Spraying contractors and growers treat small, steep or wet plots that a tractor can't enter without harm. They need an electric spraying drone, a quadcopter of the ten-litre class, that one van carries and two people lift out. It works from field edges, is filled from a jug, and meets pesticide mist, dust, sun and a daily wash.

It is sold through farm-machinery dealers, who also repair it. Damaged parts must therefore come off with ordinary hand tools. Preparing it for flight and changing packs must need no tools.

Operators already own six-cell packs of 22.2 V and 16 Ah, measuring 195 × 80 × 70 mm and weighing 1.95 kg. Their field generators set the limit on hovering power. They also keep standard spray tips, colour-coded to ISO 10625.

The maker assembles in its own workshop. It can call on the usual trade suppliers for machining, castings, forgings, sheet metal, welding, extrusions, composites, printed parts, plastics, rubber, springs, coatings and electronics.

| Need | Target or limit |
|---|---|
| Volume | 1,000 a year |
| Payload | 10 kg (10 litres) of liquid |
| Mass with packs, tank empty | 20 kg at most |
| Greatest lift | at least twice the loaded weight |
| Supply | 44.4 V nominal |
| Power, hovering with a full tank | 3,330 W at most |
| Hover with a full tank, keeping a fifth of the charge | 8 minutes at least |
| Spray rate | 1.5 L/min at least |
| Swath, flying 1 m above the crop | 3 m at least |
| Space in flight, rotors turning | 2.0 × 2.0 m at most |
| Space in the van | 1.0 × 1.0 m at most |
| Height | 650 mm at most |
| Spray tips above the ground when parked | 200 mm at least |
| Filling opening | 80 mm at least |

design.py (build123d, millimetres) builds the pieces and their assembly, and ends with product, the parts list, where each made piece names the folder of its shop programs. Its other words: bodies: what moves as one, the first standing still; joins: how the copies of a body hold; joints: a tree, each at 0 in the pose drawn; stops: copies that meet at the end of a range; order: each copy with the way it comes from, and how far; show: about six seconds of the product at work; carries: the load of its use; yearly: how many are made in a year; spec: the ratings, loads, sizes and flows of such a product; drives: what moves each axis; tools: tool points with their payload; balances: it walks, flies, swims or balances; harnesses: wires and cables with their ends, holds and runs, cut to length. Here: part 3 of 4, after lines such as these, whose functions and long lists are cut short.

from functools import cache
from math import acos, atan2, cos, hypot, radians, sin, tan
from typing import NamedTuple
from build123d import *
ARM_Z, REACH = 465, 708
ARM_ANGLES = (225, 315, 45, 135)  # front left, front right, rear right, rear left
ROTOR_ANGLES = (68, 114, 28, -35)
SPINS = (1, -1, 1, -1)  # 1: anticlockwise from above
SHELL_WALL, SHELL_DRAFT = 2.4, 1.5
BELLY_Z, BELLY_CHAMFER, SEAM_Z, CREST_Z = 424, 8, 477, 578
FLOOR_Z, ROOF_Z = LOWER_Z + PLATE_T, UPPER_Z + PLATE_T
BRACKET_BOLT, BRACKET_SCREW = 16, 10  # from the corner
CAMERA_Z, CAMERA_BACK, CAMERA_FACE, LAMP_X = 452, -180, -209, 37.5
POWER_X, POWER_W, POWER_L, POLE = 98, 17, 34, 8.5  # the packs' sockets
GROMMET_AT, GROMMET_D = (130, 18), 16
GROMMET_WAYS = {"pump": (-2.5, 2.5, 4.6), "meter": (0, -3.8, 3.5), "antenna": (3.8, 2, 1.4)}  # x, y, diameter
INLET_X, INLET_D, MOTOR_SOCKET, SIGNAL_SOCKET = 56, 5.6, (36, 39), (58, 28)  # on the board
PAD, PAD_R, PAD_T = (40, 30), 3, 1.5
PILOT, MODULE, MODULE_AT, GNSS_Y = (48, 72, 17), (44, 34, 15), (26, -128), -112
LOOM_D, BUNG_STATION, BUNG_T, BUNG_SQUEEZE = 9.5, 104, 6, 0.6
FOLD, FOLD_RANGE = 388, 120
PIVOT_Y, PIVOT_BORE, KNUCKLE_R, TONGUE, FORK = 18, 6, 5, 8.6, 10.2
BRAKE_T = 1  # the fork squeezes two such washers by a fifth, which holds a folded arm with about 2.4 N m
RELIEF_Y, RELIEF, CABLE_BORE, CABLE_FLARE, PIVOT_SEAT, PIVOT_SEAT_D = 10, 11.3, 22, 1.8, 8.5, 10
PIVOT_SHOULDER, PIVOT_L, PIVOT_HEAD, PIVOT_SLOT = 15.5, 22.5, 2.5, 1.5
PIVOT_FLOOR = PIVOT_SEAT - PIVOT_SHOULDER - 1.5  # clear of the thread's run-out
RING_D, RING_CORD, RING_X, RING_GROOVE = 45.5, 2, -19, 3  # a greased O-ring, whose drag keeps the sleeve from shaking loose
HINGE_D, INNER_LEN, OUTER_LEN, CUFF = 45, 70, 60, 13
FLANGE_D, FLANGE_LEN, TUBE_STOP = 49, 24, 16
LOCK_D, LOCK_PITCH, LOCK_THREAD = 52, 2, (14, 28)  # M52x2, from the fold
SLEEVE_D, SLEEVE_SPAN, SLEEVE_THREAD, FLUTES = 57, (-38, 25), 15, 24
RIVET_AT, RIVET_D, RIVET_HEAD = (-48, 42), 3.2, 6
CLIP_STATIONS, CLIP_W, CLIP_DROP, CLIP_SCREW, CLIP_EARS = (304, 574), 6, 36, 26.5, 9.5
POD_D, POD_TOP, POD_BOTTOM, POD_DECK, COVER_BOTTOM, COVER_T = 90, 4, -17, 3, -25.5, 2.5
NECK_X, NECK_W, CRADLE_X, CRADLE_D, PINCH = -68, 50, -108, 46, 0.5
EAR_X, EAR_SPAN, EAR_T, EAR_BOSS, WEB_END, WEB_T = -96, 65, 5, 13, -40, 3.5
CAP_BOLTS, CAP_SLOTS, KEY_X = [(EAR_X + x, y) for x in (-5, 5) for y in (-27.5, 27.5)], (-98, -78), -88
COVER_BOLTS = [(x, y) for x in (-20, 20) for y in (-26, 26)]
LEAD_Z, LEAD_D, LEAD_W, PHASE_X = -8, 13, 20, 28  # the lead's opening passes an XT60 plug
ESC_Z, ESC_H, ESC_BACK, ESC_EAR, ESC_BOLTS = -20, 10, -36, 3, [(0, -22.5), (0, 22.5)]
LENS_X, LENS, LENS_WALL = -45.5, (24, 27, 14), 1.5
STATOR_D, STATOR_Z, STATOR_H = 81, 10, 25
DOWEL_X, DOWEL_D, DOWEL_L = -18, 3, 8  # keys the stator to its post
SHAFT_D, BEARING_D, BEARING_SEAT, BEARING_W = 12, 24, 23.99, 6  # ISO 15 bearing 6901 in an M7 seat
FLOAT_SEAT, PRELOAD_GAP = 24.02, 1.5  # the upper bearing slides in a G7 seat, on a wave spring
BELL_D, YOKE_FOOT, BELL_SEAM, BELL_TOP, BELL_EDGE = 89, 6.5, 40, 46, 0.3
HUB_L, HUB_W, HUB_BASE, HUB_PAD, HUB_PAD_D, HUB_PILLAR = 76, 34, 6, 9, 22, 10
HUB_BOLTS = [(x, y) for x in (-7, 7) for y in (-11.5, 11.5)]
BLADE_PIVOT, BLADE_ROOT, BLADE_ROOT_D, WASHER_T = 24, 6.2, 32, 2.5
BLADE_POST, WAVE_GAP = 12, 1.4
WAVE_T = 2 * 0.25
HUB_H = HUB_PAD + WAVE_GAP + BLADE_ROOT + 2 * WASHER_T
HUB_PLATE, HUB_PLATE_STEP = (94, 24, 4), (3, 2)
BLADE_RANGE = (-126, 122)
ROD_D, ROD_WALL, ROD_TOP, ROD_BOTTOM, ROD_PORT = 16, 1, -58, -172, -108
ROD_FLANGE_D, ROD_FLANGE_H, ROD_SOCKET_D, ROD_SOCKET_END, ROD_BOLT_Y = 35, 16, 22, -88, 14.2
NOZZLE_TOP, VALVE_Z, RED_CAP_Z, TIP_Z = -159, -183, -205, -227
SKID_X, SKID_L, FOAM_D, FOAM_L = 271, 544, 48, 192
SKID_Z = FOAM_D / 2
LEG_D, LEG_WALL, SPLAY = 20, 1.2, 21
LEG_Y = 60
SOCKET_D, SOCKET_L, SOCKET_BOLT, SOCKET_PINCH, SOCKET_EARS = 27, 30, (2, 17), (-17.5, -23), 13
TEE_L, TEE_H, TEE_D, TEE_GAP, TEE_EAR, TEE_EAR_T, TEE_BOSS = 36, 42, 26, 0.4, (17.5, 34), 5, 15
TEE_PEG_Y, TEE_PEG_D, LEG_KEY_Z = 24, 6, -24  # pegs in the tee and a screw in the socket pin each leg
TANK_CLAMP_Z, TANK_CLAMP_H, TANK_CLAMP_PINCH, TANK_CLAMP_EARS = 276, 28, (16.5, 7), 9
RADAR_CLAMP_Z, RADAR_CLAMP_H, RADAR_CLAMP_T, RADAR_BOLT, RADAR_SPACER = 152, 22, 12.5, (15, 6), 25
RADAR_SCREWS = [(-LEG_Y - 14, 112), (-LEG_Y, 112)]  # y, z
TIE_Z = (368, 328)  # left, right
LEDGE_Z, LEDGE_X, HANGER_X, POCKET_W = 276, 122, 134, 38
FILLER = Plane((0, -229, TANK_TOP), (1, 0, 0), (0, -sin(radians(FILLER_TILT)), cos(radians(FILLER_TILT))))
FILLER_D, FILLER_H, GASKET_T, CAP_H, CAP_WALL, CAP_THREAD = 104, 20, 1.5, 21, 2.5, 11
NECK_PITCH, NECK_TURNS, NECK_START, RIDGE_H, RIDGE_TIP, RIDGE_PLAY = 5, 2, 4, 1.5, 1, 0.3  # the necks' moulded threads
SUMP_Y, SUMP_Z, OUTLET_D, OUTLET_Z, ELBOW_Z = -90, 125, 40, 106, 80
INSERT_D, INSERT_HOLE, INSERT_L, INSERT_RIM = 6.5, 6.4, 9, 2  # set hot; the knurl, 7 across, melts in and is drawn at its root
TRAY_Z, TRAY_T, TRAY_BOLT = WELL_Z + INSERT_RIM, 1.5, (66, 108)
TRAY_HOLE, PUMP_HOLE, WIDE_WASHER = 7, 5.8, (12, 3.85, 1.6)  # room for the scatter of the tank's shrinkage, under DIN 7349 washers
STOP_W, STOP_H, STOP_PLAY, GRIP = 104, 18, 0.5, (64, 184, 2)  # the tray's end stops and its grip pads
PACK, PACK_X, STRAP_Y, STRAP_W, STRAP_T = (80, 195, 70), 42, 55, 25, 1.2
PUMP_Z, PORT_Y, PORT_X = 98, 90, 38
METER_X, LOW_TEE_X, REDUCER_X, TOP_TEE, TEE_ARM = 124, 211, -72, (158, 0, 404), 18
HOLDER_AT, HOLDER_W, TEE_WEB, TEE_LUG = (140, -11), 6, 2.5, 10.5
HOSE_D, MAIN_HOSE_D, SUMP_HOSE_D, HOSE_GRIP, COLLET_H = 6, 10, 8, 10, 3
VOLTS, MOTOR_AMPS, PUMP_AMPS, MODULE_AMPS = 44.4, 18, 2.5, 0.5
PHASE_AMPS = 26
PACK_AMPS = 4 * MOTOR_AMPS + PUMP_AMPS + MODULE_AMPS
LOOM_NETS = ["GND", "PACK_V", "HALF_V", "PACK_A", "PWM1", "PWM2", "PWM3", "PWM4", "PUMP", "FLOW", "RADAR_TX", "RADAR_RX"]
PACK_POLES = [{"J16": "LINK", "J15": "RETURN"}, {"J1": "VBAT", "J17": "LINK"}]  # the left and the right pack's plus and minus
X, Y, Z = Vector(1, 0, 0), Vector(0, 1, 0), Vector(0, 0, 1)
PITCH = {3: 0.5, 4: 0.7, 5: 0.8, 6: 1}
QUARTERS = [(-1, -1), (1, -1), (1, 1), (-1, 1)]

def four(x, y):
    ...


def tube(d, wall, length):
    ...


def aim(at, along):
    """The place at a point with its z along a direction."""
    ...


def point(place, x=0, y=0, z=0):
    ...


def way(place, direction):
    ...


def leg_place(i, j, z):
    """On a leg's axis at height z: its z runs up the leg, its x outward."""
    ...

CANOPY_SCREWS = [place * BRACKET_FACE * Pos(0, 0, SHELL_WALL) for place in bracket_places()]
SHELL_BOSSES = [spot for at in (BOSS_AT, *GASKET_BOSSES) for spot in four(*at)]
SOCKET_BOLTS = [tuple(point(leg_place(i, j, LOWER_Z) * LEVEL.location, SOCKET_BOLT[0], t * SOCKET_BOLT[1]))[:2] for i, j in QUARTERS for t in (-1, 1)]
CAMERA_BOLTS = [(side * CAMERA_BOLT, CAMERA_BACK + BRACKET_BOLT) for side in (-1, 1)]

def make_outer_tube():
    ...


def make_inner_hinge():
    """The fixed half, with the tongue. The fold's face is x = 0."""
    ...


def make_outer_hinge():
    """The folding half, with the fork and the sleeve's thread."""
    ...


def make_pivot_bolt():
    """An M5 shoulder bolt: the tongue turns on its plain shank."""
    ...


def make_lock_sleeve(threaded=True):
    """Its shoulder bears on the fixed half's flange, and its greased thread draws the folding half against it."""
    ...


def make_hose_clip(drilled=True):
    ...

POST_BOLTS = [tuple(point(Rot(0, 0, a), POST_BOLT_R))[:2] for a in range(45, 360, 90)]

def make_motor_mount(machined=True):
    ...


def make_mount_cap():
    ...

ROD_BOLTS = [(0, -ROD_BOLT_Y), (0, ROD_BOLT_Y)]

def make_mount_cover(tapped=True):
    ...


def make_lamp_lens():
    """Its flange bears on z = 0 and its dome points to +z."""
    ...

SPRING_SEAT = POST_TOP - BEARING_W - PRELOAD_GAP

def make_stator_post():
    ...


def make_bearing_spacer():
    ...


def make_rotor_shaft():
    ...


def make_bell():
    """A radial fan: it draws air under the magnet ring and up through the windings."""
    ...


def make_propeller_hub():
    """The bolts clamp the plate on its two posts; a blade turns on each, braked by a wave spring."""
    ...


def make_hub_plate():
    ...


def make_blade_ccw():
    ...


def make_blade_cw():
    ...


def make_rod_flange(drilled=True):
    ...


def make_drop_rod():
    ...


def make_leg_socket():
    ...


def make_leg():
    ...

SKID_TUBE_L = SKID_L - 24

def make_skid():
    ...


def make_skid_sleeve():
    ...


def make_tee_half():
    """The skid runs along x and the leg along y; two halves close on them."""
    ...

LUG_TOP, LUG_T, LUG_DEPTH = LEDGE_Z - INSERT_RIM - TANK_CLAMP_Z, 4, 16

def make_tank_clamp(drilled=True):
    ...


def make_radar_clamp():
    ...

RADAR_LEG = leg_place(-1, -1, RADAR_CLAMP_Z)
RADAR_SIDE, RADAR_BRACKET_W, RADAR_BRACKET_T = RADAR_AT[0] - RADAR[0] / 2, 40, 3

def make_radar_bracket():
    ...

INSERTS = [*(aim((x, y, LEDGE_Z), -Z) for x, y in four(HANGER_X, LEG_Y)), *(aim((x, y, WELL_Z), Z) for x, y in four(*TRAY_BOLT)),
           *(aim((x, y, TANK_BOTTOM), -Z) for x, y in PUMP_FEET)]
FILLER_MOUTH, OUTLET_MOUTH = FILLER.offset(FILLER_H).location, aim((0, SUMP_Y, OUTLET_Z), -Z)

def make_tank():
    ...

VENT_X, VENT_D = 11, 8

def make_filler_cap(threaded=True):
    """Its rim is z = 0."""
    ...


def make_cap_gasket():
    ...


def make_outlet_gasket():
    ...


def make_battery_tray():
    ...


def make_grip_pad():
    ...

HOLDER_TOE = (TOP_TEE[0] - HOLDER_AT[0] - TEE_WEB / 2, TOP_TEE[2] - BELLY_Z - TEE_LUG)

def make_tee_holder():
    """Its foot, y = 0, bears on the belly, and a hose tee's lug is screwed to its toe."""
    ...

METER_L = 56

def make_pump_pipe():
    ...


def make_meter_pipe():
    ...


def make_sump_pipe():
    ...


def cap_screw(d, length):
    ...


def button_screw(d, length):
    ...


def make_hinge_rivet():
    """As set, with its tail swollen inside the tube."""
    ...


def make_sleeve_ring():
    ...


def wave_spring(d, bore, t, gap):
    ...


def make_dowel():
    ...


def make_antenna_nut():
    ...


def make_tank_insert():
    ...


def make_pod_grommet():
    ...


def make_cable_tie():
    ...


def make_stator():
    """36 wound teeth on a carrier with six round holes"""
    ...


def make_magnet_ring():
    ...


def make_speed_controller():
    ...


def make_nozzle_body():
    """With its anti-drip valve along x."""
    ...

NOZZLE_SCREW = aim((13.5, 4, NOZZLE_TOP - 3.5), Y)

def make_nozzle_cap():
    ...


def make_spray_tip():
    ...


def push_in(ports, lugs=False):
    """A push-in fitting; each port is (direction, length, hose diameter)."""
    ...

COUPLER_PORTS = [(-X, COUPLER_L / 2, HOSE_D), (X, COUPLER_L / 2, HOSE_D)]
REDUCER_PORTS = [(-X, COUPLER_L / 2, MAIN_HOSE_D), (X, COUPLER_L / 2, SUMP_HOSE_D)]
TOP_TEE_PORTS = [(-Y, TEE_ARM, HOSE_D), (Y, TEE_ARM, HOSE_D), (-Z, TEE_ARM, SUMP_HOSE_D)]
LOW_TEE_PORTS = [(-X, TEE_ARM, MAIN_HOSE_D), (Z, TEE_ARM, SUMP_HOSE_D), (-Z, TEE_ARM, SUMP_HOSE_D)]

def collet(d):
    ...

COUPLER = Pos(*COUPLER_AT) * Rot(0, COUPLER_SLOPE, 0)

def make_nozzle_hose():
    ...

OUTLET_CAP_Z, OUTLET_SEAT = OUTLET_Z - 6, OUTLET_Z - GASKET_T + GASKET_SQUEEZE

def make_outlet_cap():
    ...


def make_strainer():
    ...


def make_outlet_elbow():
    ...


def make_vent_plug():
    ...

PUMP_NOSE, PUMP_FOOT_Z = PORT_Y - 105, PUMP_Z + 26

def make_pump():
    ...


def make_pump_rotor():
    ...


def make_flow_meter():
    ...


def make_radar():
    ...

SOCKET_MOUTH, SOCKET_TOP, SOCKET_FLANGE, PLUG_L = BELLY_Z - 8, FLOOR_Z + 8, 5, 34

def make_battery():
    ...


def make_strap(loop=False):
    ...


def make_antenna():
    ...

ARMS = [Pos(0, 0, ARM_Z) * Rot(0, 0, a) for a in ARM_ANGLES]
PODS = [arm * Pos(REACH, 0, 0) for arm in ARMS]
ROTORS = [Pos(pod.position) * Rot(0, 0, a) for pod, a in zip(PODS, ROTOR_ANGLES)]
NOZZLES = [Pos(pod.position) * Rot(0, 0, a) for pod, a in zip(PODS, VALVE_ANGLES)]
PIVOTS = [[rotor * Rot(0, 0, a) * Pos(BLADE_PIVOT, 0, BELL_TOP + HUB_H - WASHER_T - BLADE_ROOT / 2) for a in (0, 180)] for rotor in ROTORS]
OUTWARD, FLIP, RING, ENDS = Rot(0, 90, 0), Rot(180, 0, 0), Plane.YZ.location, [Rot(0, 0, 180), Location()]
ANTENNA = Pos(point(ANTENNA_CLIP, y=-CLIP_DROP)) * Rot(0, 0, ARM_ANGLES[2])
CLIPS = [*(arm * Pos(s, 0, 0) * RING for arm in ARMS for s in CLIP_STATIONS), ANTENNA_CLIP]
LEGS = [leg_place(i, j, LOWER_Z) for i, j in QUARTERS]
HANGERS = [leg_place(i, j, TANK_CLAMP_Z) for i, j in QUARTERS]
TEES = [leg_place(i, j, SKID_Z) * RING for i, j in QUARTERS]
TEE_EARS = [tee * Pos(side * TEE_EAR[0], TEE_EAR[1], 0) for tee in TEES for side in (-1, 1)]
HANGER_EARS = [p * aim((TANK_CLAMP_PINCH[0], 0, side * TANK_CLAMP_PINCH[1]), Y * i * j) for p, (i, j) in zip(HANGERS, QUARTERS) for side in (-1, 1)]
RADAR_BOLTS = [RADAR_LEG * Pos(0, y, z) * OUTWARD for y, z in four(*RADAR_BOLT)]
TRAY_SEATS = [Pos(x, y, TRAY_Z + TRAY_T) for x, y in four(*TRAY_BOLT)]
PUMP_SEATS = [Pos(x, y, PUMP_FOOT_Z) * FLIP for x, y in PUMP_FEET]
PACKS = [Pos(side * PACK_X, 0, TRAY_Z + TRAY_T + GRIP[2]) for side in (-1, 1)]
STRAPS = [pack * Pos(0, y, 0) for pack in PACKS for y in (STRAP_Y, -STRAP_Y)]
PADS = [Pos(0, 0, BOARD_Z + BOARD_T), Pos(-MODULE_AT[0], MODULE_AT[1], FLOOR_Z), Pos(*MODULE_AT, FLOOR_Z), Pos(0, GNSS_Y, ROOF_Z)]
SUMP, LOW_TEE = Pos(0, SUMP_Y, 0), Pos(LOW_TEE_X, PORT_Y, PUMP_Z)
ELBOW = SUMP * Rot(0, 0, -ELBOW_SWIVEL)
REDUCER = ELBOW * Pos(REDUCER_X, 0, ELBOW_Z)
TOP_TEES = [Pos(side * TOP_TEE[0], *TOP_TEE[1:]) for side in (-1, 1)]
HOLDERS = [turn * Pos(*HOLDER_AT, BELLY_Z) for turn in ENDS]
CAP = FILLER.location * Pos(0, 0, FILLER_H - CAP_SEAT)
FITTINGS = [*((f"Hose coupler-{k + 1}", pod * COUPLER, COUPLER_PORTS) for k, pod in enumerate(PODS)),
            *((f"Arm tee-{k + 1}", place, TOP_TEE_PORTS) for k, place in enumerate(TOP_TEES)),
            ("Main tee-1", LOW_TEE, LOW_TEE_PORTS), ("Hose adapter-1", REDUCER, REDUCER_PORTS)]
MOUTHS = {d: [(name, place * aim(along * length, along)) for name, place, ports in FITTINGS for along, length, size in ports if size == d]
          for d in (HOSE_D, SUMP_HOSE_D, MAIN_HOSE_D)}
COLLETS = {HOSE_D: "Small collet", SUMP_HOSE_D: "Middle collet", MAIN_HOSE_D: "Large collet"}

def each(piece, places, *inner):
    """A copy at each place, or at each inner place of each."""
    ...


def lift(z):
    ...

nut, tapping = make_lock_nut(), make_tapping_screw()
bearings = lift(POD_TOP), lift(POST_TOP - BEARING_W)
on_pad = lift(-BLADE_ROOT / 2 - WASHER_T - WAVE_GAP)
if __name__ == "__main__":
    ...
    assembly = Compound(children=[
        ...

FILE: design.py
        *each(make_inner_hinge(), ARMS, Pos(FOLD, 0, 0)),  # Inner hinge
        *each(make_outer_hinge(), ARMS, Pos(FOLD, 0, 0)),  # Outer hinge
        *each(make_lock_sleeve(), ARMS, Pos(FOLD, 0, 0) * OUTWARD),  # Lock sleeve
        *each(make_pivot_bolt(), ARMS, Pos(FOLD, PIVOT_Y, PIVOT_SEAT)),  # Pivot bolt
        *each(tube(2 * KNUCKLE_R, 1.95, BRAKE_T), ARMS, *(aim((FOLD, PIVOT_Y, up * TONGUE / 2), Z * up) for up in (-1, 1))),  # Friction washer
        *each(make_sleeve_ring(), ARMS, Pos(FOLD + RING_X, 0, 0) * OUTWARD),  # Sleeve ring
        *each(make_hinge_rivet(), ARMS, *(aim((FOLD + x, side * (HINGE_D / 2 - 0.2), 0), Y * side) for x in RIVET_AT for side in (-1, 1))),  # Hinge rivet
        *each(make_outer_tube(), ARMS, Pos(FOLD + TUBE_STOP, 0, 0) * OUTWARD),  # Outer tube
        *each(make_hose_clip(), CLIPS),  # Hose clip
        *each(tapping, CLIPS, Pos(CLIP_EARS / 2, -CLIP_SCREW, 0) * OUTWARD),  # Clip screw
        ANTENNA * make_antenna(),  # Antenna-1
        ANTENNA * aim((-CLIP_W / 2, 0, 0), -X) * make_antenna_nut(),  # Antenna nut-1
        *each(make_motor_mount(), PODS),  # Motor mount
        *each(make_pod_grommet(), PODS, Pos(NECK_X - 0.4, 0, LEAD_Z) * RING),  # Pod grommet
        *each(make_mount_cap(), PODS),  # Mount cap
        *each(cap_screw(3, 12), PODS, *(Pos(x, y, PINCH + EAR_T) for x, y in CAP_BOLTS)),  # Mount screw
        *each(make_mount_cover(), PODS),  # Mount cover
        *each(button_screw(3, 16), PODS, *(Pos(x, y, COVER_BOTTOM) * FLIP for x, y in COVER_BOLTS)),  # Cover screw
        *each(make_speed_controller(), PODS),  # Speed controller
        *each(button_screw(3, 8), PODS, *(Pos(x, y, ESC_Z + ESC_EAR) for x, y in ESC_BOLTS)),  # Controller screw
        *each(make_lamp_lens(), PODS[:2], Pos(LENS_X, 0, COVER_BOTTOM + COVER_T) * FLIP),  # Red lens
        *each(make_lamp_lens(), PODS[2:], Pos(LENS_X, 0, COVER_BOTTOM + COVER_T) * FLIP),  # Green lens
        *each(make_stator_post(), PODS),  # Stator post
        *each(cap_screw(3, 8), PODS, *(Pos(x, y, POD_TOP - POD_DECK) * FLIP for x, y in POST_BOLTS)),  # Post screw
        *each(make_stator(), PODS),  # Stator
        *each(make_dowel(), PODS, Pos(DOWEL_X, 0, STATOR_Z - DOWEL_L / 2)),  # Stator dowel
        *each(wave_spring(23.7, 19, 0.25, PRELOAD_GAP), PODS, lift(SPRING_SEAT)),  # Bearing spring
        *each(tube(BEARING_D, 4.05, BEARING_W), PODS, *bearings),  # Bearing outer ring
        *each(tube(15.8, 1.9, BEARING_W), PODS, *bearings),  # Bearing inner ring
        *each(make_bearing_spacer(), ROTORS, lift(POD_TOP + BEARING_W)),  # Bearing spacer
        *each(make_rotor_shaft(), ROTORS),  # Rotor shaft
        *each(tube(15, 4.85, 1.2), ROTORS, lift(POD_TOP - 1.2)),  # Retaining washer
        *each(button_screw(5, 10), ROTORS, lift(POD_TOP - 1.2) * FLIP),  # Retaining screw
        *each(make_bell(), ROTORS),  # Bell
        *each(make_magnet_ring(), ROTORS),  # Magnet ring
        *each(make_propeller_hub(), ROTORS, lift(BELL_TOP)),  # Propeller hub
        *each(cap_screw(3, 14), ROTORS, *(Pos(x, y, BELL_TOP + HUB_BASE) for x, y in HUB_BOLTS)),  # Hub screw
        *each(make_blade_ccw(), PIVOTS[0] + PIVOTS[2]),  # Blade CCW
        *each(make_blade_cw(), PIVOTS[1] + PIVOTS[3]),  # Blade CW
        *each(wave_spring(21, 12.4, WAVE_T, WAVE_GAP), sum(PIVOTS, []), on_pad),  # Wave washer
        *each(tube(24, 5.5, WASHER_T), sum(PIVOTS, []), lift(-BLADE_ROOT / 2 - WASHER_T), lift(BLADE_ROOT / 2)),  # Blade washer
        *each(make_hub_plate(), ROTORS, lift(BELL_TOP + HUB_H)),  # Hub plate
        *each(cap_screw(6, 20), sum(PIVOTS, []), lift(BLADE_ROOT / 2 + WASHER_T + HUB_PLATE[2])),  # Blade bolt
        *each(make_rod_flange(), PODS),  # Rod flange
        *each(button_screw(3, 20), PODS, *(Pos(x, y, COVER_BOTTOM - ROD_FLANGE_H) * FLIP for x, y in ROD_BOLTS)),  # Flange screw
        *each(make_drop_rod(), PODS, lift(ROD_BOTTOM)),  # Drop rod
        *each(make_nozzle_body(), NOZZLES),  # Nozzle body
        *each(tapping, NOZZLES, NOZZLE_SCREW),  # Nozzle screw
        *each(make_spray_tip(), NOZZLES),  # Spray tip
        *each(make_nozzle_cap(), NOZZLES, Rot(0, 0, 70)),  # Nozzle cap
        *each(make_nozzle_hose(), PODS),  # Nozzle hose
        *each(push_in(COUPLER_PORTS), PODS, COUPLER),  # Hose coupler
        *each(make_leg_socket(), LEGS),  # Leg socket
        *each(cap_screw(4, 10), [Pos(x, y, FLOOR_Z) for x, y in SOCKET_BOLTS]),  # Leg socket screw

        *each(cap_screw(3, 14), LEGS, aim((SOCKET_PINCH[0], SOCKET_EARS / 2, SOCKET_PINCH[1]), Y)),  # Leg pinch screw
        *each(make_leg(), LEGS),  # Leg
        *each(button_screw(3, 6), LEGS, aim((SOCKET_D / 2, 0, LEG_KEY_Z), X)),  # Leg key screw
        *each(make_skid(), [Pos(x, SKID_TUBE_L / 2, SKID_Z) * Rot(0, a, 0) * Rot(90, 0, 0) for x, a in ((-SKID_X, SPLAY), (SKID_X, -SPLAY))]),  # Skid
        *each(make_skid_sleeve(), [aim((i * SKID_X, j * SKID_L / 2, SKID_Z), Y * -j) for i, j in QUARTERS]),  # Skid sleeve
        *each(make_tee_half(), TEES, Location(), Rot(0, 180, 0)),  # Tee half
        *each(cap_screw(3, 16), TEE_EARS, lift(TEE_GAP + TEE_EAR_T)),  # Tee screw
        *each(nut, TEE_EARS, FLIP * lift(TEE_GAP + TEE_EAR_T) * Rot(0, 0, 30)),  # Tee nut
        *each(button_screw(3, 35), TEES, lift(TEE_BOSS)),  # Skid screw
        *each(nut, TEES, FLIP * lift(TEE_BOSS)),  # Skid nut
        *each(make_tank_clamp(), HANGERS),  # Tank clamp
        *each(cap_screw(3, 14), HANGER_EARS, lift(TANK_CLAMP_EARS / 2 - 0.06)),  # Tank clamp screw
        *each(nut, HANGER_EARS, FLIP * lift(TANK_CLAMP_EARS / 2 - 0.06)),  # Tank clamp nut
        *each(cap_screw(4, 12), [Pos(x, y, LEDGE_Z - INSERT_RIM - LUG_T) * FLIP for x, y in four(HANGER_X, LEG_Y)]),  # Tank screw
        leg_place(1, -1, TIE_Z[1]) * make_cable_tie(),  # Cable tie-1
        *each(make_radar_clamp(), [RADAR_LEG], Location(), Rot(0, 0, 180)),  # Radar clamp
        *each(cap_screw(3, 30), RADAR_BOLTS[:2], lift(RADAR_CLAMP_T)),  # Radar clamp screw
        *each(nut, RADAR_BOLTS[:2], FLIP * lift(RADAR_CLAMP_T)),  # Radar clamp nut
        *each(cap_screw(3, 55), RADAR_BOLTS[2:], lift(RADAR_CLAMP_T)),  # Radar stay screw
        *each(tube(7, 1.9, RADAR_SPACER), RADAR_BOLTS[2:], FLIP * lift(RADAR_CLAMP_T)),  # Radar spacer
        make_radar_bracket(),  # Radar bracket-1
        make_radar(),  # Radar-1
        *each(button_screw(3, 8), [aim((RADAR_SIDE - RADAR_BRACKET_T, y, z), -X) for y, z in RADAR_SCREWS]),  # Radar screw
        make_tank(),  # Tank-1
        *each(make_tank_insert(), INSERTS),  # Tank insert
        FILLER.location * lift(FILLER_H) * make_cap_gasket(),  # Cap gasket-1
        CAP * make_filler_cap(),  # Filler cap-1
        CAP * Pos(VENT_X, 0, CAP_H) * make_vent_plug(),  # Vent plug-1
        lift(TRAY_Z) * make_battery_tray(),  # Battery tray-1
        *each(tube(*WIDE_WASHER), TRAY_SEATS),  # Tray washer
        *each(button_screw(4, 10), TRAY_SEATS, lift(WIDE_WASHER[2])),  # Tray screw
        *each(make_grip_pad(), PACKS, lift(-GRIP[2])),  # Grip pad
        *each(make_battery(), PACKS),  # Battery
        *each(make_strap(), STRAPS[:3]),  # Strap
        STRAPS[3] * make_strap(True),  # Looped strap-1
        SUMP * make_outlet_cap(),  # Outlet cap-1
        SUMP * lift(OUTLET_SEAT) * make_outlet_gasket(),  # Outlet gasket-1
        SUMP * make_strainer(),  # Strainer-1
        ELBOW * make_outlet_elbow(),  # Outlet elbow-1
        ELBOW * aim((HOSE_GRIP - TEE_ARM, 0, ELBOW_Z), -X) * make_sump_pipe(),  # Sump pipe-1
        REDUCER * push_in(REDUCER_PORTS),  # Hose adapter-1
        make_pump(),  # Pump-1
        make_pump_rotor(),  # Pump rotor-1
        *each(tube(*WIDE_WASHER), PUMP_SEATS),  # Pump washer
        *each(cap_screw(4, 25), PUMP_SEATS, lift(WIDE_WASHER[2])),  # Pump screw
        aim((PORT_X - HOSE_GRIP, PORT_Y, PUMP_Z), X) * make_pump_pipe(),  # Pump pipe-1
        Pos(METER_X, PORT_Y, PUMP_Z) * make_flow_meter(),  # Flow meter-1
        aim((METER_X + METER_L / 2 - HOSE_GRIP, PORT_Y, PUMP_Z), X) * make_meter_pipe(),  # Meter pipe-1
        LOW_TEE * push_in(LOW_TEE_PORTS),  # Main tee-1
        *each(push_in(TOP_TEE_PORTS, lugs=True), TOP_TEES),  # Arm tee
        *each(make_tee_holder(), HOLDERS, Rot(90, 0, 0)),  # Tee holder
        *each(tapping, HOLDERS, lift(SHELL_WALL)),  # Holder screw
        *each(tapping, HOLDERS, aim((HOLDER_TOE[0] + TEE_WEB, 0, HOLDER_TOE[1]), X)),  # Lug screw
        *each(collet(HOSE_D), [place for _, place in MOUTHS[HOSE_D]]),  # Small collet
        *each(collet(SUMP_HOSE_D), [place for _, place in MOUTHS[SUMP_HOSE_D]]),  # Middle collet
        *each(collet(MAIN_HOSE_D), [place for _, place in MOUTHS[MAIN_HOSE_D]]),  # Large collet
    ])


# ================================================================ bill of materials
def thread(male, d, pitch, start, end):
    return {"male": male, "d": d, "pitch": pitch, "from": start, "to": end}


def made(material, finish, *names, **more):
    return {name: {"folder": name.lower().replace(" ", "_"), "material": material, "finish": finish, **more} for name in names}


def standard(size, *names):
    return {name: {"bought": size, "material": "stainless steel 304", "finish": "stainless steel"} for name in names}


def unit(what, material, finish, grams, **more):
    return {"bought": what, "material": material, "finish": finish, "grams": grams, **more}


ALLOY, HARD_ALLOY, NYLON, ACETAL = "aluminium 6061-T6", "aluminium 7075-T6", "PA6-GF30", "acetal (POM)"
BLACK_METAL, BLACK_PAINT, BLACK, BLUE, WHITE = "#202226 anodised", "#1c1d20 paint", "#1c1d20 plastic", "#1f3fc4 plastic", "#ececf0 plastic"
MOTOR = "frameless outer-rotor brushless motor 8125, 100 rpm/V, 36N40P, 44.4 V"
PUMP = "brushless motor 44.4 V 2.5 A with diaphragm pump head 5 L/min and built-in bypass valve that opens at 3.5 bar, IP67"
OUTLET = "tank outlet cap 40 with 50-mesh strainer"
CAMERA = "FPV camera with two LED lamps 12 V 6 W"
PIECES = {
    **made("ASA", "#f08a24 plastic", "Canopy", "Lower shell"),
    **made(HARD_ALLOY, BLACK_METAL, "Lower plate", "Upper plate", "Inner tube", "Outer tube", "Leg", "Skid", "Drop rod"),
    **made(HARD_ALLOY, BLACK_METAL, "Inner hinge"),
    **made(HARD_ALLOY, BLACK_METAL, "Outer hinge", threads=[thread(False, 5, PITCH[5], (0, PIVOT_Y, PIVOT_FLOOR), (0, PIVOT_Y, PIVOT_FLOOR - 8))]),
    **made("stainless steel 420", "stainless steel", "Pivot bolt", threads=[thread(True, 5, PITCH[5], (0, 0, -PIVOT_L), (0, 0, -PIVOT_SHOULDER))]),
    **made(ALLOY, BLACK_METAL, "Root clamp", "Stator post", "Bell", "Propeller hub", "Hub plate",
           "Leg socket", "Radar clamp", "Radar bracket"),
    **made(ALLOY, "aluminium", "Bearing spacer"),
    **made("aluminium 5052-H32", BLACK_METAL, "Shell bracket", "Camera bracket", "Battery tray"),
    **made("aluminium A380", BLACK_PAINT, "Motor mount", "Mount cap", "Mount cover"),
    **made("stainless steel 303", "stainless steel", "Rotor shaft"),
    **made(NYLON, BLACK, "Lock sleeve", "Rod flange", "Tee half", "Tank clamp"),
    **made(NYLON, "#2c3038 plastic", "Blade CCW", "Blade CW"),
    **made("PA6", BLACK, "Hose clip"),
    **made(ACETAL, BLACK, "Tee holder"),
    "Red lens": {"folder": "lamp_lens", "material": "PC", "finish": "#e8504a plastic"},
    "Green lens": {"folder": "lamp_lens", "material": "PC", "finish": "#35c070 plastic"},
    **made("rubber EPDM", "black rubber", "Arm collar", "Cap gasket", "Outlet gasket"),
    **made("foam", "#35363b rubber", "Skid sleeve", "Foam pad", "Loom bung", "Belly gasket", "Grip pad"),
    **made("PVC", "clear", "Sump pipe", "Pump pipe", "Meter pipe"),
    **made("HDPE", WHITE, "Tank"),
    **made("PP", "#1580f0 plastic", "Filler cap"),
    **made("FR4", BLACK, "Distribution board"),
    # screws in metal that have no lock nut go in with medium threadlocker
    **standard("TAPPING 2.9x9.5", "Shell screw", "Clip screw", "Nozzle screw", "Holder screw", "Lug screw"),
    **standard("ISO7380 M3x5", "Bracket screw", "Camera bracket screw"),
    **standard("ISO7380 M3x6", "Leg key screw"),
    **standard("ISO7380 M3x8", "Canopy screw", "Controller screw", "Radar screw", "Power socket screw", "Camera screw"),
    **standard("ISO7380 M3x12", "Board screw"),
    **standard("ISO7380 M3x16", "Cover screw"),
    **standard("ISO7380 M3x20", "Flange screw"),
    **standard("ISO7380 M3x35", "Skid screw"),
    **standard("ISO7380 M4x8", "Arm key screw"),
    **standard("ISO7380 M4x10", "Lower plate screw", "Tray screw"),
    **standard("ISO7380 M5x10", "Retaining screw"),
    **standard("ISO4762 M3x8", "Post screw"),
    **standard("ISO4762 M3x12", "Mount screw"),
    **standard("ISO4762 M3x14", "Hub screw", "Leg pinch screw", "Tank clamp screw"),
    **standard("ISO4762 M3x16", "Tee screw"),
    **standard("ISO4762 M3x30", "Radar clamp screw"),
    **standard("ISO4762 M3x55", "Radar stay screw"),
    **standard("ISO4762 M4x10", "Upper plate screw", "Leg socket screw"),
    **standard("ISO4762 M4x12", "Tank screw"),
    **standard("ISO4762 M4x25", "Pump screw"),
    **standard("ISO4762 M4x40", "Root pinch screw"),
    **standard("ISO4762 M6x20", "Blade bolt"),
    **standard("ISO10511 M3", "Tee nut", "Skid nut", "Tank clamp nut", "Radar clamp nut"),
    **standard("CLINCH M3", "Clinch nut"),
    **standard("ISO4035 M6", "Antenna nut"),
    **standard("ISO2338 3x8", "Stator dowel"),
    "Wave washer": unit("nested wave spring 12.4 x 21 x 0.25, two turns of three waves, 2.1 free, 120 N at 1.4", "stainless spring steel 301", "stainless steel", 0.9, flexible=True),
    "Bearing spring": unit("bearing preload wave spring 19 x 23.7 x 0.25, 3 free, 35 N at 1.5", "stainless spring steel 301", "stainless steel", 0.3, flexible=True),
    "Friction washer": unit("polyurethane washer 6.1 x 10 x 1, 95 Shore A", "TPU", BLACK, 0.1),
    "Sleeve ring": {"bought": "ORING 45.5x2", "material": "rubber NBR", "finish": "black rubber"},
    "Hinge rivet": unit("countersunk blind rivet 3.2 x 8", "aluminium 5052-H32", "aluminium", 0.2, set=True),
    "Bearing outer ring": {"bought": "BEARING 6901"},
    "Bearing inner ring": {"bought": "BEARING 6901"},
    "Retaining washer": unit("large washer ISO 7093 M5", "stainless steel 304", "stainless steel", 1.5),
    **{name: unit("heavy washer DIN 7349 M4", "stainless steel 304", "stainless steel", 1.2) for name in ("Tray washer", "Pump washer")},
    "Blade washer": {"bought": "NYLON M12", "material": "PA6", "finish": BLACK},
    "Board spacer": unit("nylon spacer 3.2 x 6 x 6", "PA6", "white plastic", 0.2),
    "Radar spacer": unit("aluminium spacer 3.2 x 7 x 25", ALLOY, "aluminium", 2),
    "Tank insert": unit("blind flanged knurled brass heat-set insert M4 x 9, knurl 7.0 for a 6.4 hole", "brass C360", "brass", 3.5, threads=[thread(False, 4, 0.7, (0, 0, INSERT_RIM), (0, 0, 1 - INSERT_L))]),
    "Grommet": unit("slit cable seal 16 for one cable of 3.9", "rubber EPDM", "black rubber", 1.7),
    "Triple grommet": unit("slit cable seal 16 for three cables of 1.4 to 4.6", "rubber EPDM", "black rubber", 1.6),
    "Side seal": unit("self-adhesive EPDM sponge strip 1.5 x 1.5, 210 long", "foam", "black rubber", 0.1),
    "End seal": unit("self-adhesive EPDM sponge strip 1.5 x 1.5, 285 long", "foam", "black rubber", 0.2),
    "Pod grommet": unit("slit oval grommet 20 x 13 for a 10 lead", "rubber EPDM", "black rubber", 1.5),
    "Cable tie": unit("cable tie 4 x 200", "PA6", BLACK, 1, flexible=True),
    "Stator": unit(MOTOR, "copper", "copper", 405),
    "Magnet ring": unit(MOTOR, "mild steel S235", BLACK_PAINT, 195),
    "Speed controller": unit("potted sensorless speed controller 12S 80 A with position LED, its aluminium base laid in thermal paste", ALLOY, BLACK_METAL, 70),
    "Nozzle body": unit("nozzle holder with anti-drip diaphragm valve", ACETAL, BLACK, 30, threads=[thread(True, 16, 1.5, (0, 0, RED_CAP_Z - 9), (0, 0, RED_CAP_Z))]),
    "Nozzle cap": unit("winged nozzle cap", ACETAL, "#c81e1e plastic", 6, threads=[thread(False, 16, 1.5, (0, 0, RED_CAP_Z - 0.5), (0, 0, RED_CAP_Z - 11))]),
    "Spray tip": unit("flat-fan spray tip 110-01, 0.4 L/min at 3 bar, ISO 10625 orange", ACETAL, "#e87820 plastic", 2),
    "Nozzle hose": unit("PU hose 6 x 4, 130 long", "TPU", "clear", 2.5),
    "Hose coupler": unit("push-in union 6", ACETAL, BLACK, 4),
    "Hose adapter": unit("push-in union 10 to 8", ACETAL, BLACK, 7),
    "Arm tee": unit("push-in tee 6-6-8 with mounting lugs", ACETAL, BLACK, 8),
    "Main tee": unit("push-in tee 8-8-10", ACETAL, BLACK, 11),
    **{name: unit(f"push-in release collet {d}", ACETAL, BLUE, 0.4) for d, name in COLLETS.items()},
    "Outlet cap": unit(OUTLET, "PP", WHITE, 18, threads=[thread(False, 12, 1.5, (0, 0, OUTLET_CAP_Z), (0, 0, OUTLET_Z + 5))]),
    "Outlet elbow": unit("push-in swivel elbow 8, M12 x 1.5 with sealing ring", ACETAL, BLACK, 8, threads=[thread(True, 12, 1.5, (0, 0, OUTLET_CAP_Z), (0, 0, OUTLET_CAP_Z + 8))]),
    "Strainer": unit(OUTLET, "PP", "white plastic", 3),
    "Vent plug": unit("tank breather plug with tether", "silicone", "white plastic", 2),
    "Pump": unit(PUMP, NYLON, BLACK, 280),
    "Pump rotor": unit(PUMP, "stainless steel 304", "stainless steel", 90),
    "Flow meter": unit("turbine flow meter 0.3 to 6 L/min, 5 V", ACETAL, BLACK, 40),
    "Radar": unit("24 GHz terrain radar 5 V 1.5 W", "ASA", BLACK, 95, threads=[thread(False, 3, 0.5, (RADAR_SIDE, y, z), (RADAR_SIDE + 7, y, z)) for y, z in RADAR_SCREWS]),
    "Camera": unit(CAMERA, "ASA", BLACK, 85, threads=[thread(False, 3, 0.5, (x, CAMERA_BACK, FLOOR_Z + BRACKET_SCREW), (x, CAMERA_BACK - 7, FLOOR_Z + BRACKET_SCREW)) for x, _ in CAMERA_BOLTS]),
    "Camera lamp": unit(CAMERA, "PC", "#d8d8cc plastic", 3),
    "Camera lens": unit(CAMERA, "glass", "#0a0c18 plastic", 1),
    "Flight controller": unit("flight controller with gyroscopes and barometer, 5 V 3 W", ALLOY, "#2a2a2e paint", 87),
    "Power module": unit("fused power module 12S to 5 V 3 A and 12 V 2 A", ALLOY, "#2a2a2e paint", 40),
    "Receiver": unit("2.4 GHz control and video receiver 12 V 3 W", "ABS", "#2a2a2e plastic", 25),
    "Satellite unit": unit("GNSS receiver with compass 5 V 0.5 W", "ABS", "#2a2a2e plastic", 40),
    "Antenna": unit("2.4 GHz right-angle whip antenna 160 long", "ABS", BLACK, 15, threads=[thread(True, 6, PITCH[6], (-8, 0, 0), (0, 0, 0))]),
    "Power socket": unit("keyed anti-spark panel socket, two 10 mm poles, 180 A, 300 A for a minute", NYLON, BLACK, 35),
    "Power plug": unit("keyed latching anti-spark plug, two 10 mm poles, 180 A, 300 A for a minute", NYLON, BLACK, 35),
    "Battery": unit("lithium-polymer pack 6S 22.2 V 16 Ah 20C, with protection board and thermistor on its charging port", "PVC", "#23272e plastic", 1950),
    "Strap": unit("hook-and-loop strap 25 wide", "fabric", "#141416 rubber", 10, flexible=True),
    "Looped strap": unit("hook-and-loop strap 25 wide with pull loop", "fabric", "#141416 rubber", 13, flexible=True),
}


# ================================================================ bodies, joins and joints
def of(name, k=0, count=1):
    """The copies of a piece that belong to arm or leg k."""
    return [f"{name}-{k * count + n + 1}" for n in range(count)]


def one(name, k=0):
    return f"{name}-{k + 1}"


def ones(k, *names):
    return [one(name, k) for name in names]


def blades(k):
    return of("Blade CCW" if SPINS[k] > 0 else "Blade CW", k // 2, 2)


def lens(k):
    return one("Red lens" if k < 2 else "Green lens", k % 2)


def collets_of(fitting):
    return [(one(COLLETS[d], n), place) for d in MOUTHS for n, (name, place) in enumerate(MOUTHS[d]) if name == fitting]


CORNERS = ("front left", "front right", "rear right", "rear left")
UNLOCKED = (SLEEVE_SPAN[1] - LOCK_THREAD[0]) / LOCK_PITCH * 360
SLEEVE_TRAVEL = FOLD + SLEEVE_SPAN[0] - CLIP_STATIONS[0] - CLIP_W / 2  # back to the hose clip


def stowed(k):
    """Sleeve off, hub across the arm and both blades back along it."""
    c = CORNERS[k]
    return {f"{c} lock.turn": UNLOCKED, f"{c} lock.slide": SLEEVE_TRAVEL, f"{c} rotor": (ARM_ANGLES[k] + 90 - ROTOR_ANGLES[k]) % 360,
            f"{c} blade 1": 84, f"{c} blade 2": -84}


BODIES, JOINS, JOINTS, DRIVES = {"frame": ["Lower plate-1"], "pump rotor": ["Pump rotor-1"]}, [], [], []
for k, (c, arm, pod) in enumerate(zip(CORNERS, ARMS, PODS)):
    BODIES[f"{c} sleeve"] = of("Lock sleeve", k)
    BODIES[f"{c} arm"] = [
        *ones(k, "Outer tube", "Outer hinge", "Pivot bolt", "Motor mount", "Mount cap", "Mount cover", "Speed controller", "Stator post", "Stator",
              "Rod flange", "Drop rod", "Nozzle body", "Nozzle screw", "Spray tip", "Nozzle cap", "Nozzle hose", "Hose coupler", "Pod grommet"),
        *ones(2 * k + 1, "Hose clip", "Clip screw"), *of("Hinge rivet", 2 * k + 1, 2), lens(k), *of("Mount screw", k, 4), *of("Cover screw", k, 4),
        *of("Post screw", k, 4), *of("Bearing outer ring", k, 2), *of("Flange screw", k, 2), *of("Small collet", k, 2),
        *of("Controller screw", k, 2), *ones(k, "Stator dowel", "Bearing spring")]
    BODIES[f"{c} rotor"] = [
        *ones(k, "Bell", "Magnet ring", "Rotor shaft", "Bearing spacer", "Retaining washer", "Retaining screw", "Propeller hub", "Hub plate"),
        *of("Bearing inner ring", k, 2), *of("Hub screw", k, 4), *of("Blade washer", k, 4), *of("Blade bolt", k, 2),
        *of("Wave washer", k, 2)]
    JOINTS += [
        # a union nut: turn and slide go together while its thread is on the folding half
        {"name": f"{c} lock", "type": "turn-slide", "on": "frame", "moves": f"{c} sleeve", "at": point(arm, FOLD), "axis": way(arm, -X),
         "range": {"slide": [0, SLEEVE_TRAVEL], "turn": [0, UNLOCKED]}},
        {"name": f"{c} fold", "type": "hinge", "on": "frame", "moves": f"{c} arm", "at": point(arm, FOLD, PIVOT_Y), "axis": Z,
         "range": [0, FOLD_RANGE], "after": stowed(k), "holds_by": ones(k, "Lock sleeve", "Outer hinge")},
        {"name": f"{c} rotor", "type": "hinge", "on": f"{c} arm", "moves": f"{c} rotor", "at": point(pod, z=STATOR_Z), "axis": Z}]
    for n, copy in enumerate(blades(k)):
        BODIES[f"{c} blade {n + 1}"] = [copy]
        JOINTS.append({"name": f"{c} blade {n + 1}", "type": "hinge", "on": f"{c} rotor", "moves": f"{c} blade {n + 1}", "at": PIVOTS[k][n].position,
                       "axis": Z, "range": sorted(SPINS[k] * a for a in BLADE_RANGE), "holds_by": [of("Blade washer", 2 * k + n, 2)[1], copy]})
    # direct drive at 0.095 N m an ampere: 30 A rated, 61 A where the speed controllers are set to stop
    DRIVES.append({"joint": f"{c} rotor", "by": ones(k, "Stator", "Magnet ring"), "rated": 2.9, "peak": 5.8, "speed": 3900 * 6})
    JOINS += [[*ones(k, a, b), how] for a, b, how in (
        ("Inner tube", "Inner hinge", "glue"), ("Outer tube", "Outer hinge", "glue"), ("Arm collar", "Inner tube", "press"),
        ("Motor mount", "Outer tube", "clamp"), ("Mount cap", "Outer tube", "clamp"), ("Loom bung", "Inner tube", "press"),
        ("Stator", "Stator post", "glue"), ("Stator dowel", "Stator post", "press"),
        ("Magnet ring", "Bell", "press"), ("Magnet ring", "Bell", "glue"), ("Rotor shaft", "Bell", "press"), ("Drop rod", "Rod flange", "glue"),
        ("Nozzle body", "Drop rod", "clamp"), ("Nozzle hose", "Nozzle body", "press"), ("Nozzle hose", "Hose coupler", "press"),
        ("Leg socket", "Leg", "clamp"), ("Tank clamp", "Leg", "clamp"),
        ("Clinch nut", "Shell bracket", "press"),
        ("Retaining screw", "Rotor shaft", "glue"))]  # the last is threadlocker
    JOINS += [[copy, one(host, k), "stake"] for n, host in enumerate(("Inner tube", "Outer tube")) for copy in of("Hinge rivet", 2 * k + n, 2)]
    JOINS += [[copy, one(host, k), how] for name, host, how in (
        ("Root clamp", "Inner tube", "clamp"), ("Friction washer", "Inner hinge", "glue"),
        ("Tee half", "Leg", "clamp")) for copy in of(name, k, 2)]
    JOINS.append([one("Bearing outer ring", 2 * k), one("Stator post", k), "press"])
    JOINS += [[lens(k), one("Mount cover", k), "glue"], [one("Hose clip", 2 * k), one("Inner tube", k), "clamp"],
              [one("Hose clip", 2 * k + 1), one("Outer tube", k), "clamp"], [one("Skid sleeve", k), one("Skid", QUARTERS[k][0] > 0), "press"]]
BODIES["filler cap"] = ones(0, "Filler cap", "Cap gasket", "Vent plug")
JOINTS.append({"name": "filler", "type": "screw", "on": "frame", "moves": "filler cap", "at": FILLER.origin, "axis": FILLER.z_dir,
               "pitch": NECK_PITCH, "range": [0, FILLER_H / NECK_PITCH * 360], "comes_out": True})
JOINTS.append({"name": "pump", "type": "hinge", "on": "frame", "moves": "pump rotor", "at": (0, PUMP_NOSE, PUMP_Z), "axis": Y})
DRIVES.append({"joint": "pump", "by": ["Pump-1", "Pump rotor-1"], "rated": 0.2, "peak": 0.4, "speed": 3500 * 6})
STUCK = [("Flight controller-1", "Distribution board-1"), ("Power module-1", "Lower plate-1"), ("Receiver-1", "Lower plate-1"), ("Satellite unit-1", "Upper plate-1")]
JOINS += [[one("Foam pad", n), copy, "glue"] for n, pair in enumerate(STUCK) for copy in pair]  # self-adhesive on both faces
JOINS += [[copy, host, "glue"] for name, host in (("Belly gasket", "Lower shell-1"), ("Side seal", "Lower shell-1"), ("End seal", "Lower shell-1"),
                                                  ("Grip pad", "Battery tray-1")) for copy in of(name, 0, 2)]  # self-adhesive
JOINS += [[copy, "Tank-1", "press"] for copy in of("Tank insert", 0, len(INSERTS))]
JOINS += [[copy, name, "press"] for name, _, _ in FITTINGS for copy, _ in collets_of(name)]  # captive in their fittings as sold
# push-in fittings hold their hoses by a toothed ring
JOINS += [[*ones(0, a, b), "press"] for a, b in (
    ("Sump pipe", "Outlet elbow"), ("Sump pipe", "Hose adapter"), ("Pump pipe", "Pump"), ("Pump pipe", "Flow meter"), ("Meter pipe", "Flow meter"),
    ("Meter pipe", "Main tee"))]
JOINS += [["Hose clip-9", "Inner tube-3", "clamp"], ["Triple grommet-1", "Lower shell-1", "snap"], ["Grommet-1", "Lower shell-1", "snap"],
          ["Vent plug-1", "Filler cap-1", "snap"], ["Cable tie-1", "Leg-2", "tie"]]
for n, strap in enumerate((*of("Strap", 0, 3), "Looped strap-1")):
    JOINS += [[strap, one("Battery", n // 2), "tie"], [strap, "Battery tray-1", "tie"]]
JOINS += [[*ones(n, "Power plug", "Power socket"), "snap"] for n in (0, 1)]


# ================================================================ order of assembly
def put(copies, side=None, travel=40):
    step = {"put": [copies] if isinstance(copies, str) else copies}
    return step if side is None else {**step, "from": side, "travel": travel}


def laid(copy):
    return {"put": [copy], "in_place": "threaded"}


def group(name, steps, side, travel=60):
    return [{"group": name, "steps": steps}, put("@" + name, side, travel)]


def screwed_on(name, steps, mouth, travel):
    built, step = group(name, steps, way(mouth, Z), travel)
    return [built, {**step, "lead": NECK_PITCH, "at": mouth.position}]


def fitting_steps(name, side):
    return group(name.lower() + " complete", [put(name), *(put(copy, way(place, Z), 10) for copy, place in collets_of(name))], side, 20)


def pod_steps(k):
    lower, upper = (ones(2 * k + n, "Bearing outer ring", "Bearing inner ring") for n in (0, 1))
    return [
        put(one("Motor mount", k)),
        *group(f"{CORNERS[k]} motor", [
            put(one("Stator post", k)), put(one("Stator dowel", k), Z), put(one("Stator", k), Z),
            put(lower, -Z), put(ones(k, "Bearing spacer", "Bearing spring"), Z), put(upper, Z),
            *group(f"{CORNERS[k]} bell", [put(one("Bell", k)), put(one("Rotor shaft", k), Z, 50), put(one("Magnet ring", k), -Z)], Z),
            put(one("Retaining washer", k), -Z), put(one("Retaining screw", k), -Z)], Z),
        put(of("Post screw", k, 4), -Z),
        *group(f"{CORNERS[k]} cover", [
            put(one("Mount cover", k)), put(lens(k), Z), put(one("Speed controller", k), Z), put(of("Controller screw", k, 2), Z)], -Z),
        put(of("Cover screw", k, 4), -Z), put(one("Pod grommet", k), way(PODS[k], -X), 50),
        put(one("Rod flange", k), -Z), put(of("Flange screw", k, 2), -Z)]


def arm_steps(k):
    out, side, rivets = way(ARMS[k], X), way(ARMS[k], Y), of("Hinge rivet", k, 4)
    clips = [(2 * k, -out), (2 * k + 1, out), *([(8, -out)] if k == 2 else [])]
    return [
        put(one("Inner hinge", k)), put(one("Sleeve ring", k), -out, 60), *(put(copy, up) for copy, up in zip(of("Friction washer", k, 2), (-Z, Z))),
        put(one("Outer hinge", k), out), put(one("Pivot bolt", k), Z), put(one("Lock sleeve", k), -out, 110),
        put(one("Inner tube", k), -out, 70), put(one("Outer tube", k), out, 60), put(rivets[::2], -side), put(rivets[1::2], side),
        *(step for n, end in clips for step in (put(one("Hose clip", n), end, 230), put(one("Clip screw", n), way(CLIPS[n], X)))),
        put(one("Arm collar", k), -out, 100),
        {"group": f"{CORNERS[k]} pod", "steps": pod_steps(k)}, {"put": [f"@{CORNERS[k]} pod"], "path": [-2 * Z, 60 * out]},
        put(one("Mount cap", k), Z), put(of("Mount screw", k, 4), Z), put(one("Loom bung", k), -out),
        put(one("Drop rod", k), -Z), put(one("Nozzle body", k), -Z), put(one("Nozzle screw", k), way(NOZZLES[k], Y)),
        put(one("Spray tip", k), -Z), put(one("Nozzle cap", k), -Z), laid(one("Nozzle hose", k)),
        *fitting_steps(one("Hose coupler", k), way(PODS[k] * COUPLER, -X))]


def propeller_steps(k):
    washers = of("Blade washer", k, 4)
    return [put(one("Propeller hub", k), Z), put(of("Hub screw", k, 4), Z), put(of("Wave washer", k, 2), Z),
            put(washers[::2], Z), put(blades(k), Z), put(washers[1::2], Z), put(one("Hub plate", k), Z), put(of("Blade bolt", k, 2), Z)]


def leg_steps(k):
    up, end = way(LEGS[k], Z), Y * QUARTERS[k][1]
    return [put(one("Tank clamp", k), X * QUARTERS[k][0], 60), put(one("Tank screw", k), -Z, 20), put(one("Leg", k), -up, 220),
            put(of("Tank clamp screw", k, 2), end, 20), put(of("Tank clamp nut", k, 2), -end, 10),
            *group(f"{CORNERS[k]} socket", [put(one("Leg socket", k)), put(one("Leg pinch screw", k), way(LEGS[k], Y))], up),
            put(one("Leg key screw", k), way(LEGS[k], X))]


def tee_steps(k):
    out = way(TEES[k], Z)
    return [put(one("Tee half", 2 * k + 1), -out), put([*of("Tee screw", k, 2), one("Skid screw", k)], out), put([*of("Tee nut", k, 2), one("Skid nut", k)], -out),
            put(one("Skid sleeve", k), Y * QUARTERS[k][1], 200)]


RADAR_OUT = way(RADAR_LEG, X)
ORDER = [
    put("Tank-1"),
    put(of("Tank insert", 0, 4) + of("Tank insert", 2, 4), -Z, 20), put(of("Tank insert", 1, 4), Z),
    put("Battery tray-1", Z, 70), put(of("Tray washer", 0, 4), Z), put(of("Tray screw", 0, 4), Z), put(of("Grip pad", 0, 2), Z),
    put(["Pump-1", "Pump rotor-1"], -Z), put(of("Pump washer", 0, 4), -Z), put(of("Pump screw", 0, 4), -Z),
    *screwed_on("outlet", [put(["Outlet cap-1", "Strainer-1"]), put("Outlet gasket-1", Z), put("Outlet elbow-1", -Z)], OUTLET_MOUTH, 45),
    put("Sump pipe-1", way(ELBOW, -X)), *fitting_steps("Hose adapter-1", way(ELBOW, -X)),
    put("Pump pipe-1", X), put("Flow meter-1", X), put("Meter pipe-1", X), *fitting_steps("Main tee-1", X),
    *(step for k in range(4) for step in leg_steps(k)),
    *(put(one("Tee half", 2 * k), way(TEES[k], Z)) for k in range(4)), *(put(one("Skid", k), way(TEES[k], -Z)) for k in range(2)),
    *(step for k in range(4) for step in tee_steps(k)),
    put("Radar clamp-1", RADAR_OUT), put("Radar clamp-2", -RADAR_OUT), put(of("Radar clamp screw", 0, 2), RADAR_OUT), put(of("Radar clamp nut", 0, 2), -RADAR_OUT),
    put(of("Radar spacer", 0, 2), -RADAR_OUT),
    *group("radar", [put("Radar bracket-1"), put("Radar-1", X), put(of("Radar screw", 0, 2), -X)], -Y), put(of("Radar stay screw", 0, 2), RADAR_OUT, 70),
    *group("body", [
        put("Lower plate-1"), put(of("Root clamp", 0, 8), Z), put(of("Lower plate screw", 0, 16), -Z),
        put(of("Board spacer", 0, 4), Z), put("Distribution board-1", Z, 70), put(of("Board screw", 0, 4), Z),
        put(of("Power socket", 0, 2), Z), put(of("Power socket screw", 0, 4), Z),
        put(of("Foam pad", 0, 3), Z), put(ones(0, "Flight controller", "Power module", "Receiver"), Z),
        *group("camera", [put(["Camera-1", "Camera lens-1", *of("Camera lamp", 0, 2)]), put("Camera bracket-1", Y), put(of("Camera screw", 0, 2), Y)], Z),
        put(of("Camera bracket screw", 0, 2), Z),
        *group("belly", [put("Lower shell-1"), put(ones(0, "Grommet", "Triple grommet"), -Z), put(of("Tee holder", 0, 2), -Z), put(of("Holder screw", 0, 2), Z),
                         put(of("Belly gasket", 0, 2), Z)], -Z, 70),
        put(of("Shell screw", 0, len(SHELL_BOSSES)), Z), put(of("Side seal", 0, 2) + of("End seal", 0, 2), Z)], Z),
    put(of("Leg socket screw", 0, 8), Z),
    *(step for k in range(4) for step in group(f"{CORNERS[k]} arm", arm_steps(k), way(ARMS[k], X), 120)),
    put(of("Arm key screw", 0, 4), Z),
    put("Antenna-1", way(ANTENNA, X), 14), put("Antenna nut-1", way(ANTENNA, -X), 10),
    *group("deck", [
        put("Upper plate-1"),
        *(step for k, place in enumerate(CANOPY_SCREWS)
          for step in group(f"{CORNERS[k]} bracket", [put(one("Shell bracket", k)), put(one("Clinch nut", k), way(place, -Z))], Z)),
        put(of("Bracket screw", 0, 4), Z), put("Foam pad-4", Z), put("Satellite unit-1", Z)], Z),
    put(of("Upper plate screw", 0, 8) + of("Root pinch screw", 0, 8), Z, 50),
    *fitting_steps("Arm tee-1", -X), *fitting_steps("Arm tee-2", X), put("Lug screw-1", -X), put("Lug screw-2", X), laid("Cable tie-1"),
    put("Canopy-1", Z, 60), *(put(one("Canopy screw", n), way(place, Z)) for n, place in enumerate(CANOPY_SCREWS)),
    *(step for k in range(4) for step in propeller_steps(k)),
    *screwed_on("filler", [put("Filler cap-1"), put("Cap gasket-1", -FILLER.z_dir), put("Vent plug-1", FILLER.z_dir)], FILLER_MOUTH, 30),
    {"put": of("Battery", 0, 2), "path": [(0, 0, STOP_H), (0, 300, 0)]}, *map(laid, of("Strap", 0, 3)), laid("Looped strap-1"),
    *({"put": of("Power plug", n), "path": [(0, 0, -13), (-side * 50, 0, 0), (0, 300, 0)]} for n, side in enumerate((-1, 1))),
]

# ================================================================ wiring
# 44.4 V, 75 A hovering and 247 A for seconds: each pack's pair runs side by side through its anti-spark plug to the board. Either plug cuts all drives.
#   The board puts the packs in series in a plane between supply and return, so that the current encloses no area near the compass.
#   Its dividers and shunt give the flight controller the whole voltage, the left pack's and the current, for its low-battery warning and landing.
#   J2 to J5, 18 A each: the arms' AWG12 pairs to the speed controllers, and three phases on to each stator. J6 to J9, latching: their pulses.
#   J10, fused 4 A: the pump's supply and pulses. J13, fused 3 A: the power module.
# 5 V, 3 A from the power module, on doubled pins: the flight controller, and through it the satellite unit.
# 5 V, 0.5 A from the board's own fused, short-proof converter: the flow meter (J11) and the radar (J12).
# 12 V, 2 A from the power module: the receiver, and through it the camera and its lamps.
# The motors have no brakes or encoders, and there is no stop button: the radio disarms them.
def on_board(ref, **more):
    return {"board": "Distribution board-1", "ref": ref, **more}


def end(copy, by, at, out, **more):
    return {"on": copy, "by": by, "at": at, "out": out, **more}


def hold(how, copy, at, along):
    return {how: copy, "at": at, "along": along}


def lead(name, after, start, finish, via, holds=None, **contents):
    """A harness of one run, from end a to end b."""
    return {"name": name, "after": after, "ends": {"a": start, "b": finish}, "holds": holds or {}, "runs": [["a", *via, "b"]], **contents}


def wires(size, *nets):
    """Pin for pin; each net is (name, colour, amps)."""
    return [[net, f"a.{n + 1}", f"b.{n + 1}", f"{size} {colour}", amps] for n, (net, colour, amps) in enumerate(nets)]


def cable(kind, d, *nets):
    cores = {"cores": [[net, str(n + 1), str(n + 1), colour, amps] for n, (net, colour, amps) in enumerate(nets)]} if nets else {}
    return [{"kind": kind, "d": d, "from": "a", "to": "b", **cores}]


def hose(d):
    return cable(f"clear PU hose {d}x{d - 2}", d)


def mouth(fitting, port):
    copy, place = collets_of(fitting)[port]
    return end(copy, "fitting", point(place, z=COLLET_H), way(place, Z))


def belly_seal(name):
    x, y, _ = GROMMET_WAYS[name]
    return hold("by", "Triple grommet-1", (GROMMET_AT[0] + x, GROMMET_AT[1] + y, BELLY_Z + SHELL_WALL / 2), Z)


def leg_tie(k, z, x, y):
    place = leg_place(*QUARTERS[k], z)
    return hold("tie", one("Leg", k), point(place, x) + Y * y, way(place, Z))


HARNESSES = []

for k, (c, arm, pod) in enumerate(zip(CORNERS, ARMS, PODS)):
    i, j = QUARTERS[k]
    esc, out, side = one("Speed controller", k), way(arm, X), way(arm, Y)
    HARNESSES += [
        {"name": f"{c} arm loom", "after": f"@{c} cover",
         "ends": {"esc": end(esc, "lead", point(pod, ESC_BACK, 0, ESC_Z + 8), -out),
                  "power": on_board(f"J{2 + k}", after=f"@{c} arm"), "pulse": on_board(f"J{6 + k}", after=f"@{c} arm")},
         "holds": {"pod": hold("by", one("Pod grommet", k), point(pod, NECK_X + 1, 0, LEAD_Z), -out),
                   "root": hold("by", one("Loom bung", k), point(arm, BUNG_STATION + BUNG_T / 2), -out)},
         "runs": [{"via": ["esc", 33, "pod", 565, point(arm, 520, -8), point(arm, FOLD), point(arm, 250, -8), "root"], "cover": "braid"},
                  ["root", 88, point(arm, 68, 0, 30), "power"], ["root", 90, (i * 58, j * 40, ARM_Z + 14), "pulse"]],
         "wires": [["VBAT", "esc.1", "power.2", "AWG12 silicone red", MOTOR_AMPS], ["GND", "esc.2", "power.1", "AWG12 silicone black", MOTOR_AMPS],
                   [f"PWM{k + 1}", "esc.3", "pulse.1", "AWG26 silicone white", 0.01], ["GND", "esc.4", "pulse.2", "AWG26 silicone black", 0.01]]},
        lead(f"{c} phases", f"@{c} motor", end(one("Stator", k), "lead", point(pod, PHASE_X, 0, STATOR_Z), -Z, row=side, pitch=3.8),
             end(esc, "solder", point(pod, ESC_BACK + 8, 0, ESC_Z + ESC_H + 3), out, row=side, pitch=3.8),
             [86, *(point(pod, x, y, ESC_Z + ESC_H + 4) for x, y in ((22, 10), (2, 21)))],
             wires=wires("AWG14 silicone", *((f"{phase}{k + 1}", colour, PHASE_AMPS) for phase, colour in zip("UVW", ("blue", "yellow", "orange"))))),
        lead(f"{c} hose", "Cable tie-1", mouth(one("Arm tee", i > 0), j > 0), mouth(one("Hose coupler", k), 0), [205, "inner", 272, "outer", 69],
             {name: hold("by", one("Hose clip", 2 * k + n), point(arm, CLIP_STATIONS[n], 0, -CLIP_DROP), out) for n, name in enumerate(("inner", "outer"))},
             cables=hose(HOSE_D))]

PILOT_Z, MODULE_Z = PADS[0].position.Z + PAD_T, FLOOR_Z + PAD_T + MODULE[2] / 2
PILOT_TOP, MODULE_TOP, MODULE_BACK = PILOT_Z + PILOT[2], MODULE_Z + MODULE[2] / 2, MODULE_AT[1] + MODULE[1] / 2
for n, (side, poles) in enumerate(zip((-1, 1), PACK_POLES)):
    pair, socket = list(zip(poles.values(), ("red", "black"))), one("Power socket", n)
    HARNESSES.append(lead(
        f"pack {n + 1} lead", one("Power plug", n), end(one("Battery", n), "lead", point(PACKS[n], side * 18, PACK[1] / 2, 48), Y),
        end(one("Power plug", n), "lead", (side * POWER_X, 0, SOCKET_MOUTH - PLUG_L), -Z),
        [270, (side * 98, 140, 342), (side * 132, 95, 332), (side * 108, 35, 330)],
        wires=wires("AWG6 silicone", *((net, colour, PACK_AMPS) for net, colour in pair))))
    HARNESSES += [
        lead(f"pack {n + 1} {colour} feed", socket, end(socket, "solder", (side * POWER_X, y, SOCKET_TOP), Z), on_board(ref, out=Z),
             [80, (side * (POWER_X + INLET_X) / 2, y, 474)], wires=wires("AWG6 silicone", (net, colour, PACK_AMPS)))
        for ref, (net, colour), y in zip(poles, pair, (-POLE, POLE))]
LOOM_COLOURS = ("black", "red", "pink", "red-white", "white", "yellow", "orange", "brown", "violet", "grey", "green", "blue")
HARNESSES += [
    lead("controller loom", "Flight controller-1", on_board("J14"), end("Flight controller-1", "JST GH 12", (0, 26, PILOT_TOP), Z, row=X), [70, (0, 43, 484)],
         wires=wires("AWG26", *((net, colour, 0.01) for net, colour in zip(LOOM_NETS, LOOM_COLOURS)))),
    lead("module feed", "Flight controller-1", on_board("J13"), end("Power module-1", "lead", (-MODULE_AT[0], MODULE_BACK, MODULE_Z), Y), [85, (-22, -76, 480)],
         wires=wires("AWG20 silicone", ("GND", "black", MODULE_AMPS), ("VAUX", "red", MODULE_AMPS))),
    lead("controller feed", "Flight controller-1", end("Power module-1", "lead", (-10, MODULE_BACK, MODULE_Z), Y),
         end("Flight controller-1", "JST GH 4", (-4, -PILOT[1] / 2, PILOT_Z + 9), -Y, row=X), [75],
         wires=wires("AWG26", *[("+5V", "red", 0.35)] * 2, *[("GND", "black", 0.35)] * 2)),
    lead("receiver feed", "Flight controller-1", end("Power module-1", "lead", (-16, MODULE_AT[1], MODULE_TOP), Z),
         end("Receiver-1", "JST PH 2", (14, MODULE_AT[1], MODULE_TOP), Z, row=Y), [60, (0, MODULE_AT[1], 474)],
         wires=wires("AWG24", ("+12V", "red", 0.8), ("GND", "black", 0.8))),
    lead("receiver link", "Flight controller-1", end("Receiver-1", "JST GH 3", (14, MODULE_BACK, MODULE_Z), Y, row=X),
         end("Flight controller-1", "JST GH 3", (10, -PILOT[1] / 2, PILOT_Z + 9), -Y, row=X), [75],
         wires=wires("AWG28", ("SBUS", "white", 0.01), ("TELEMETRY", "yellow", 0.01), ("GND", "black", 0.01))),
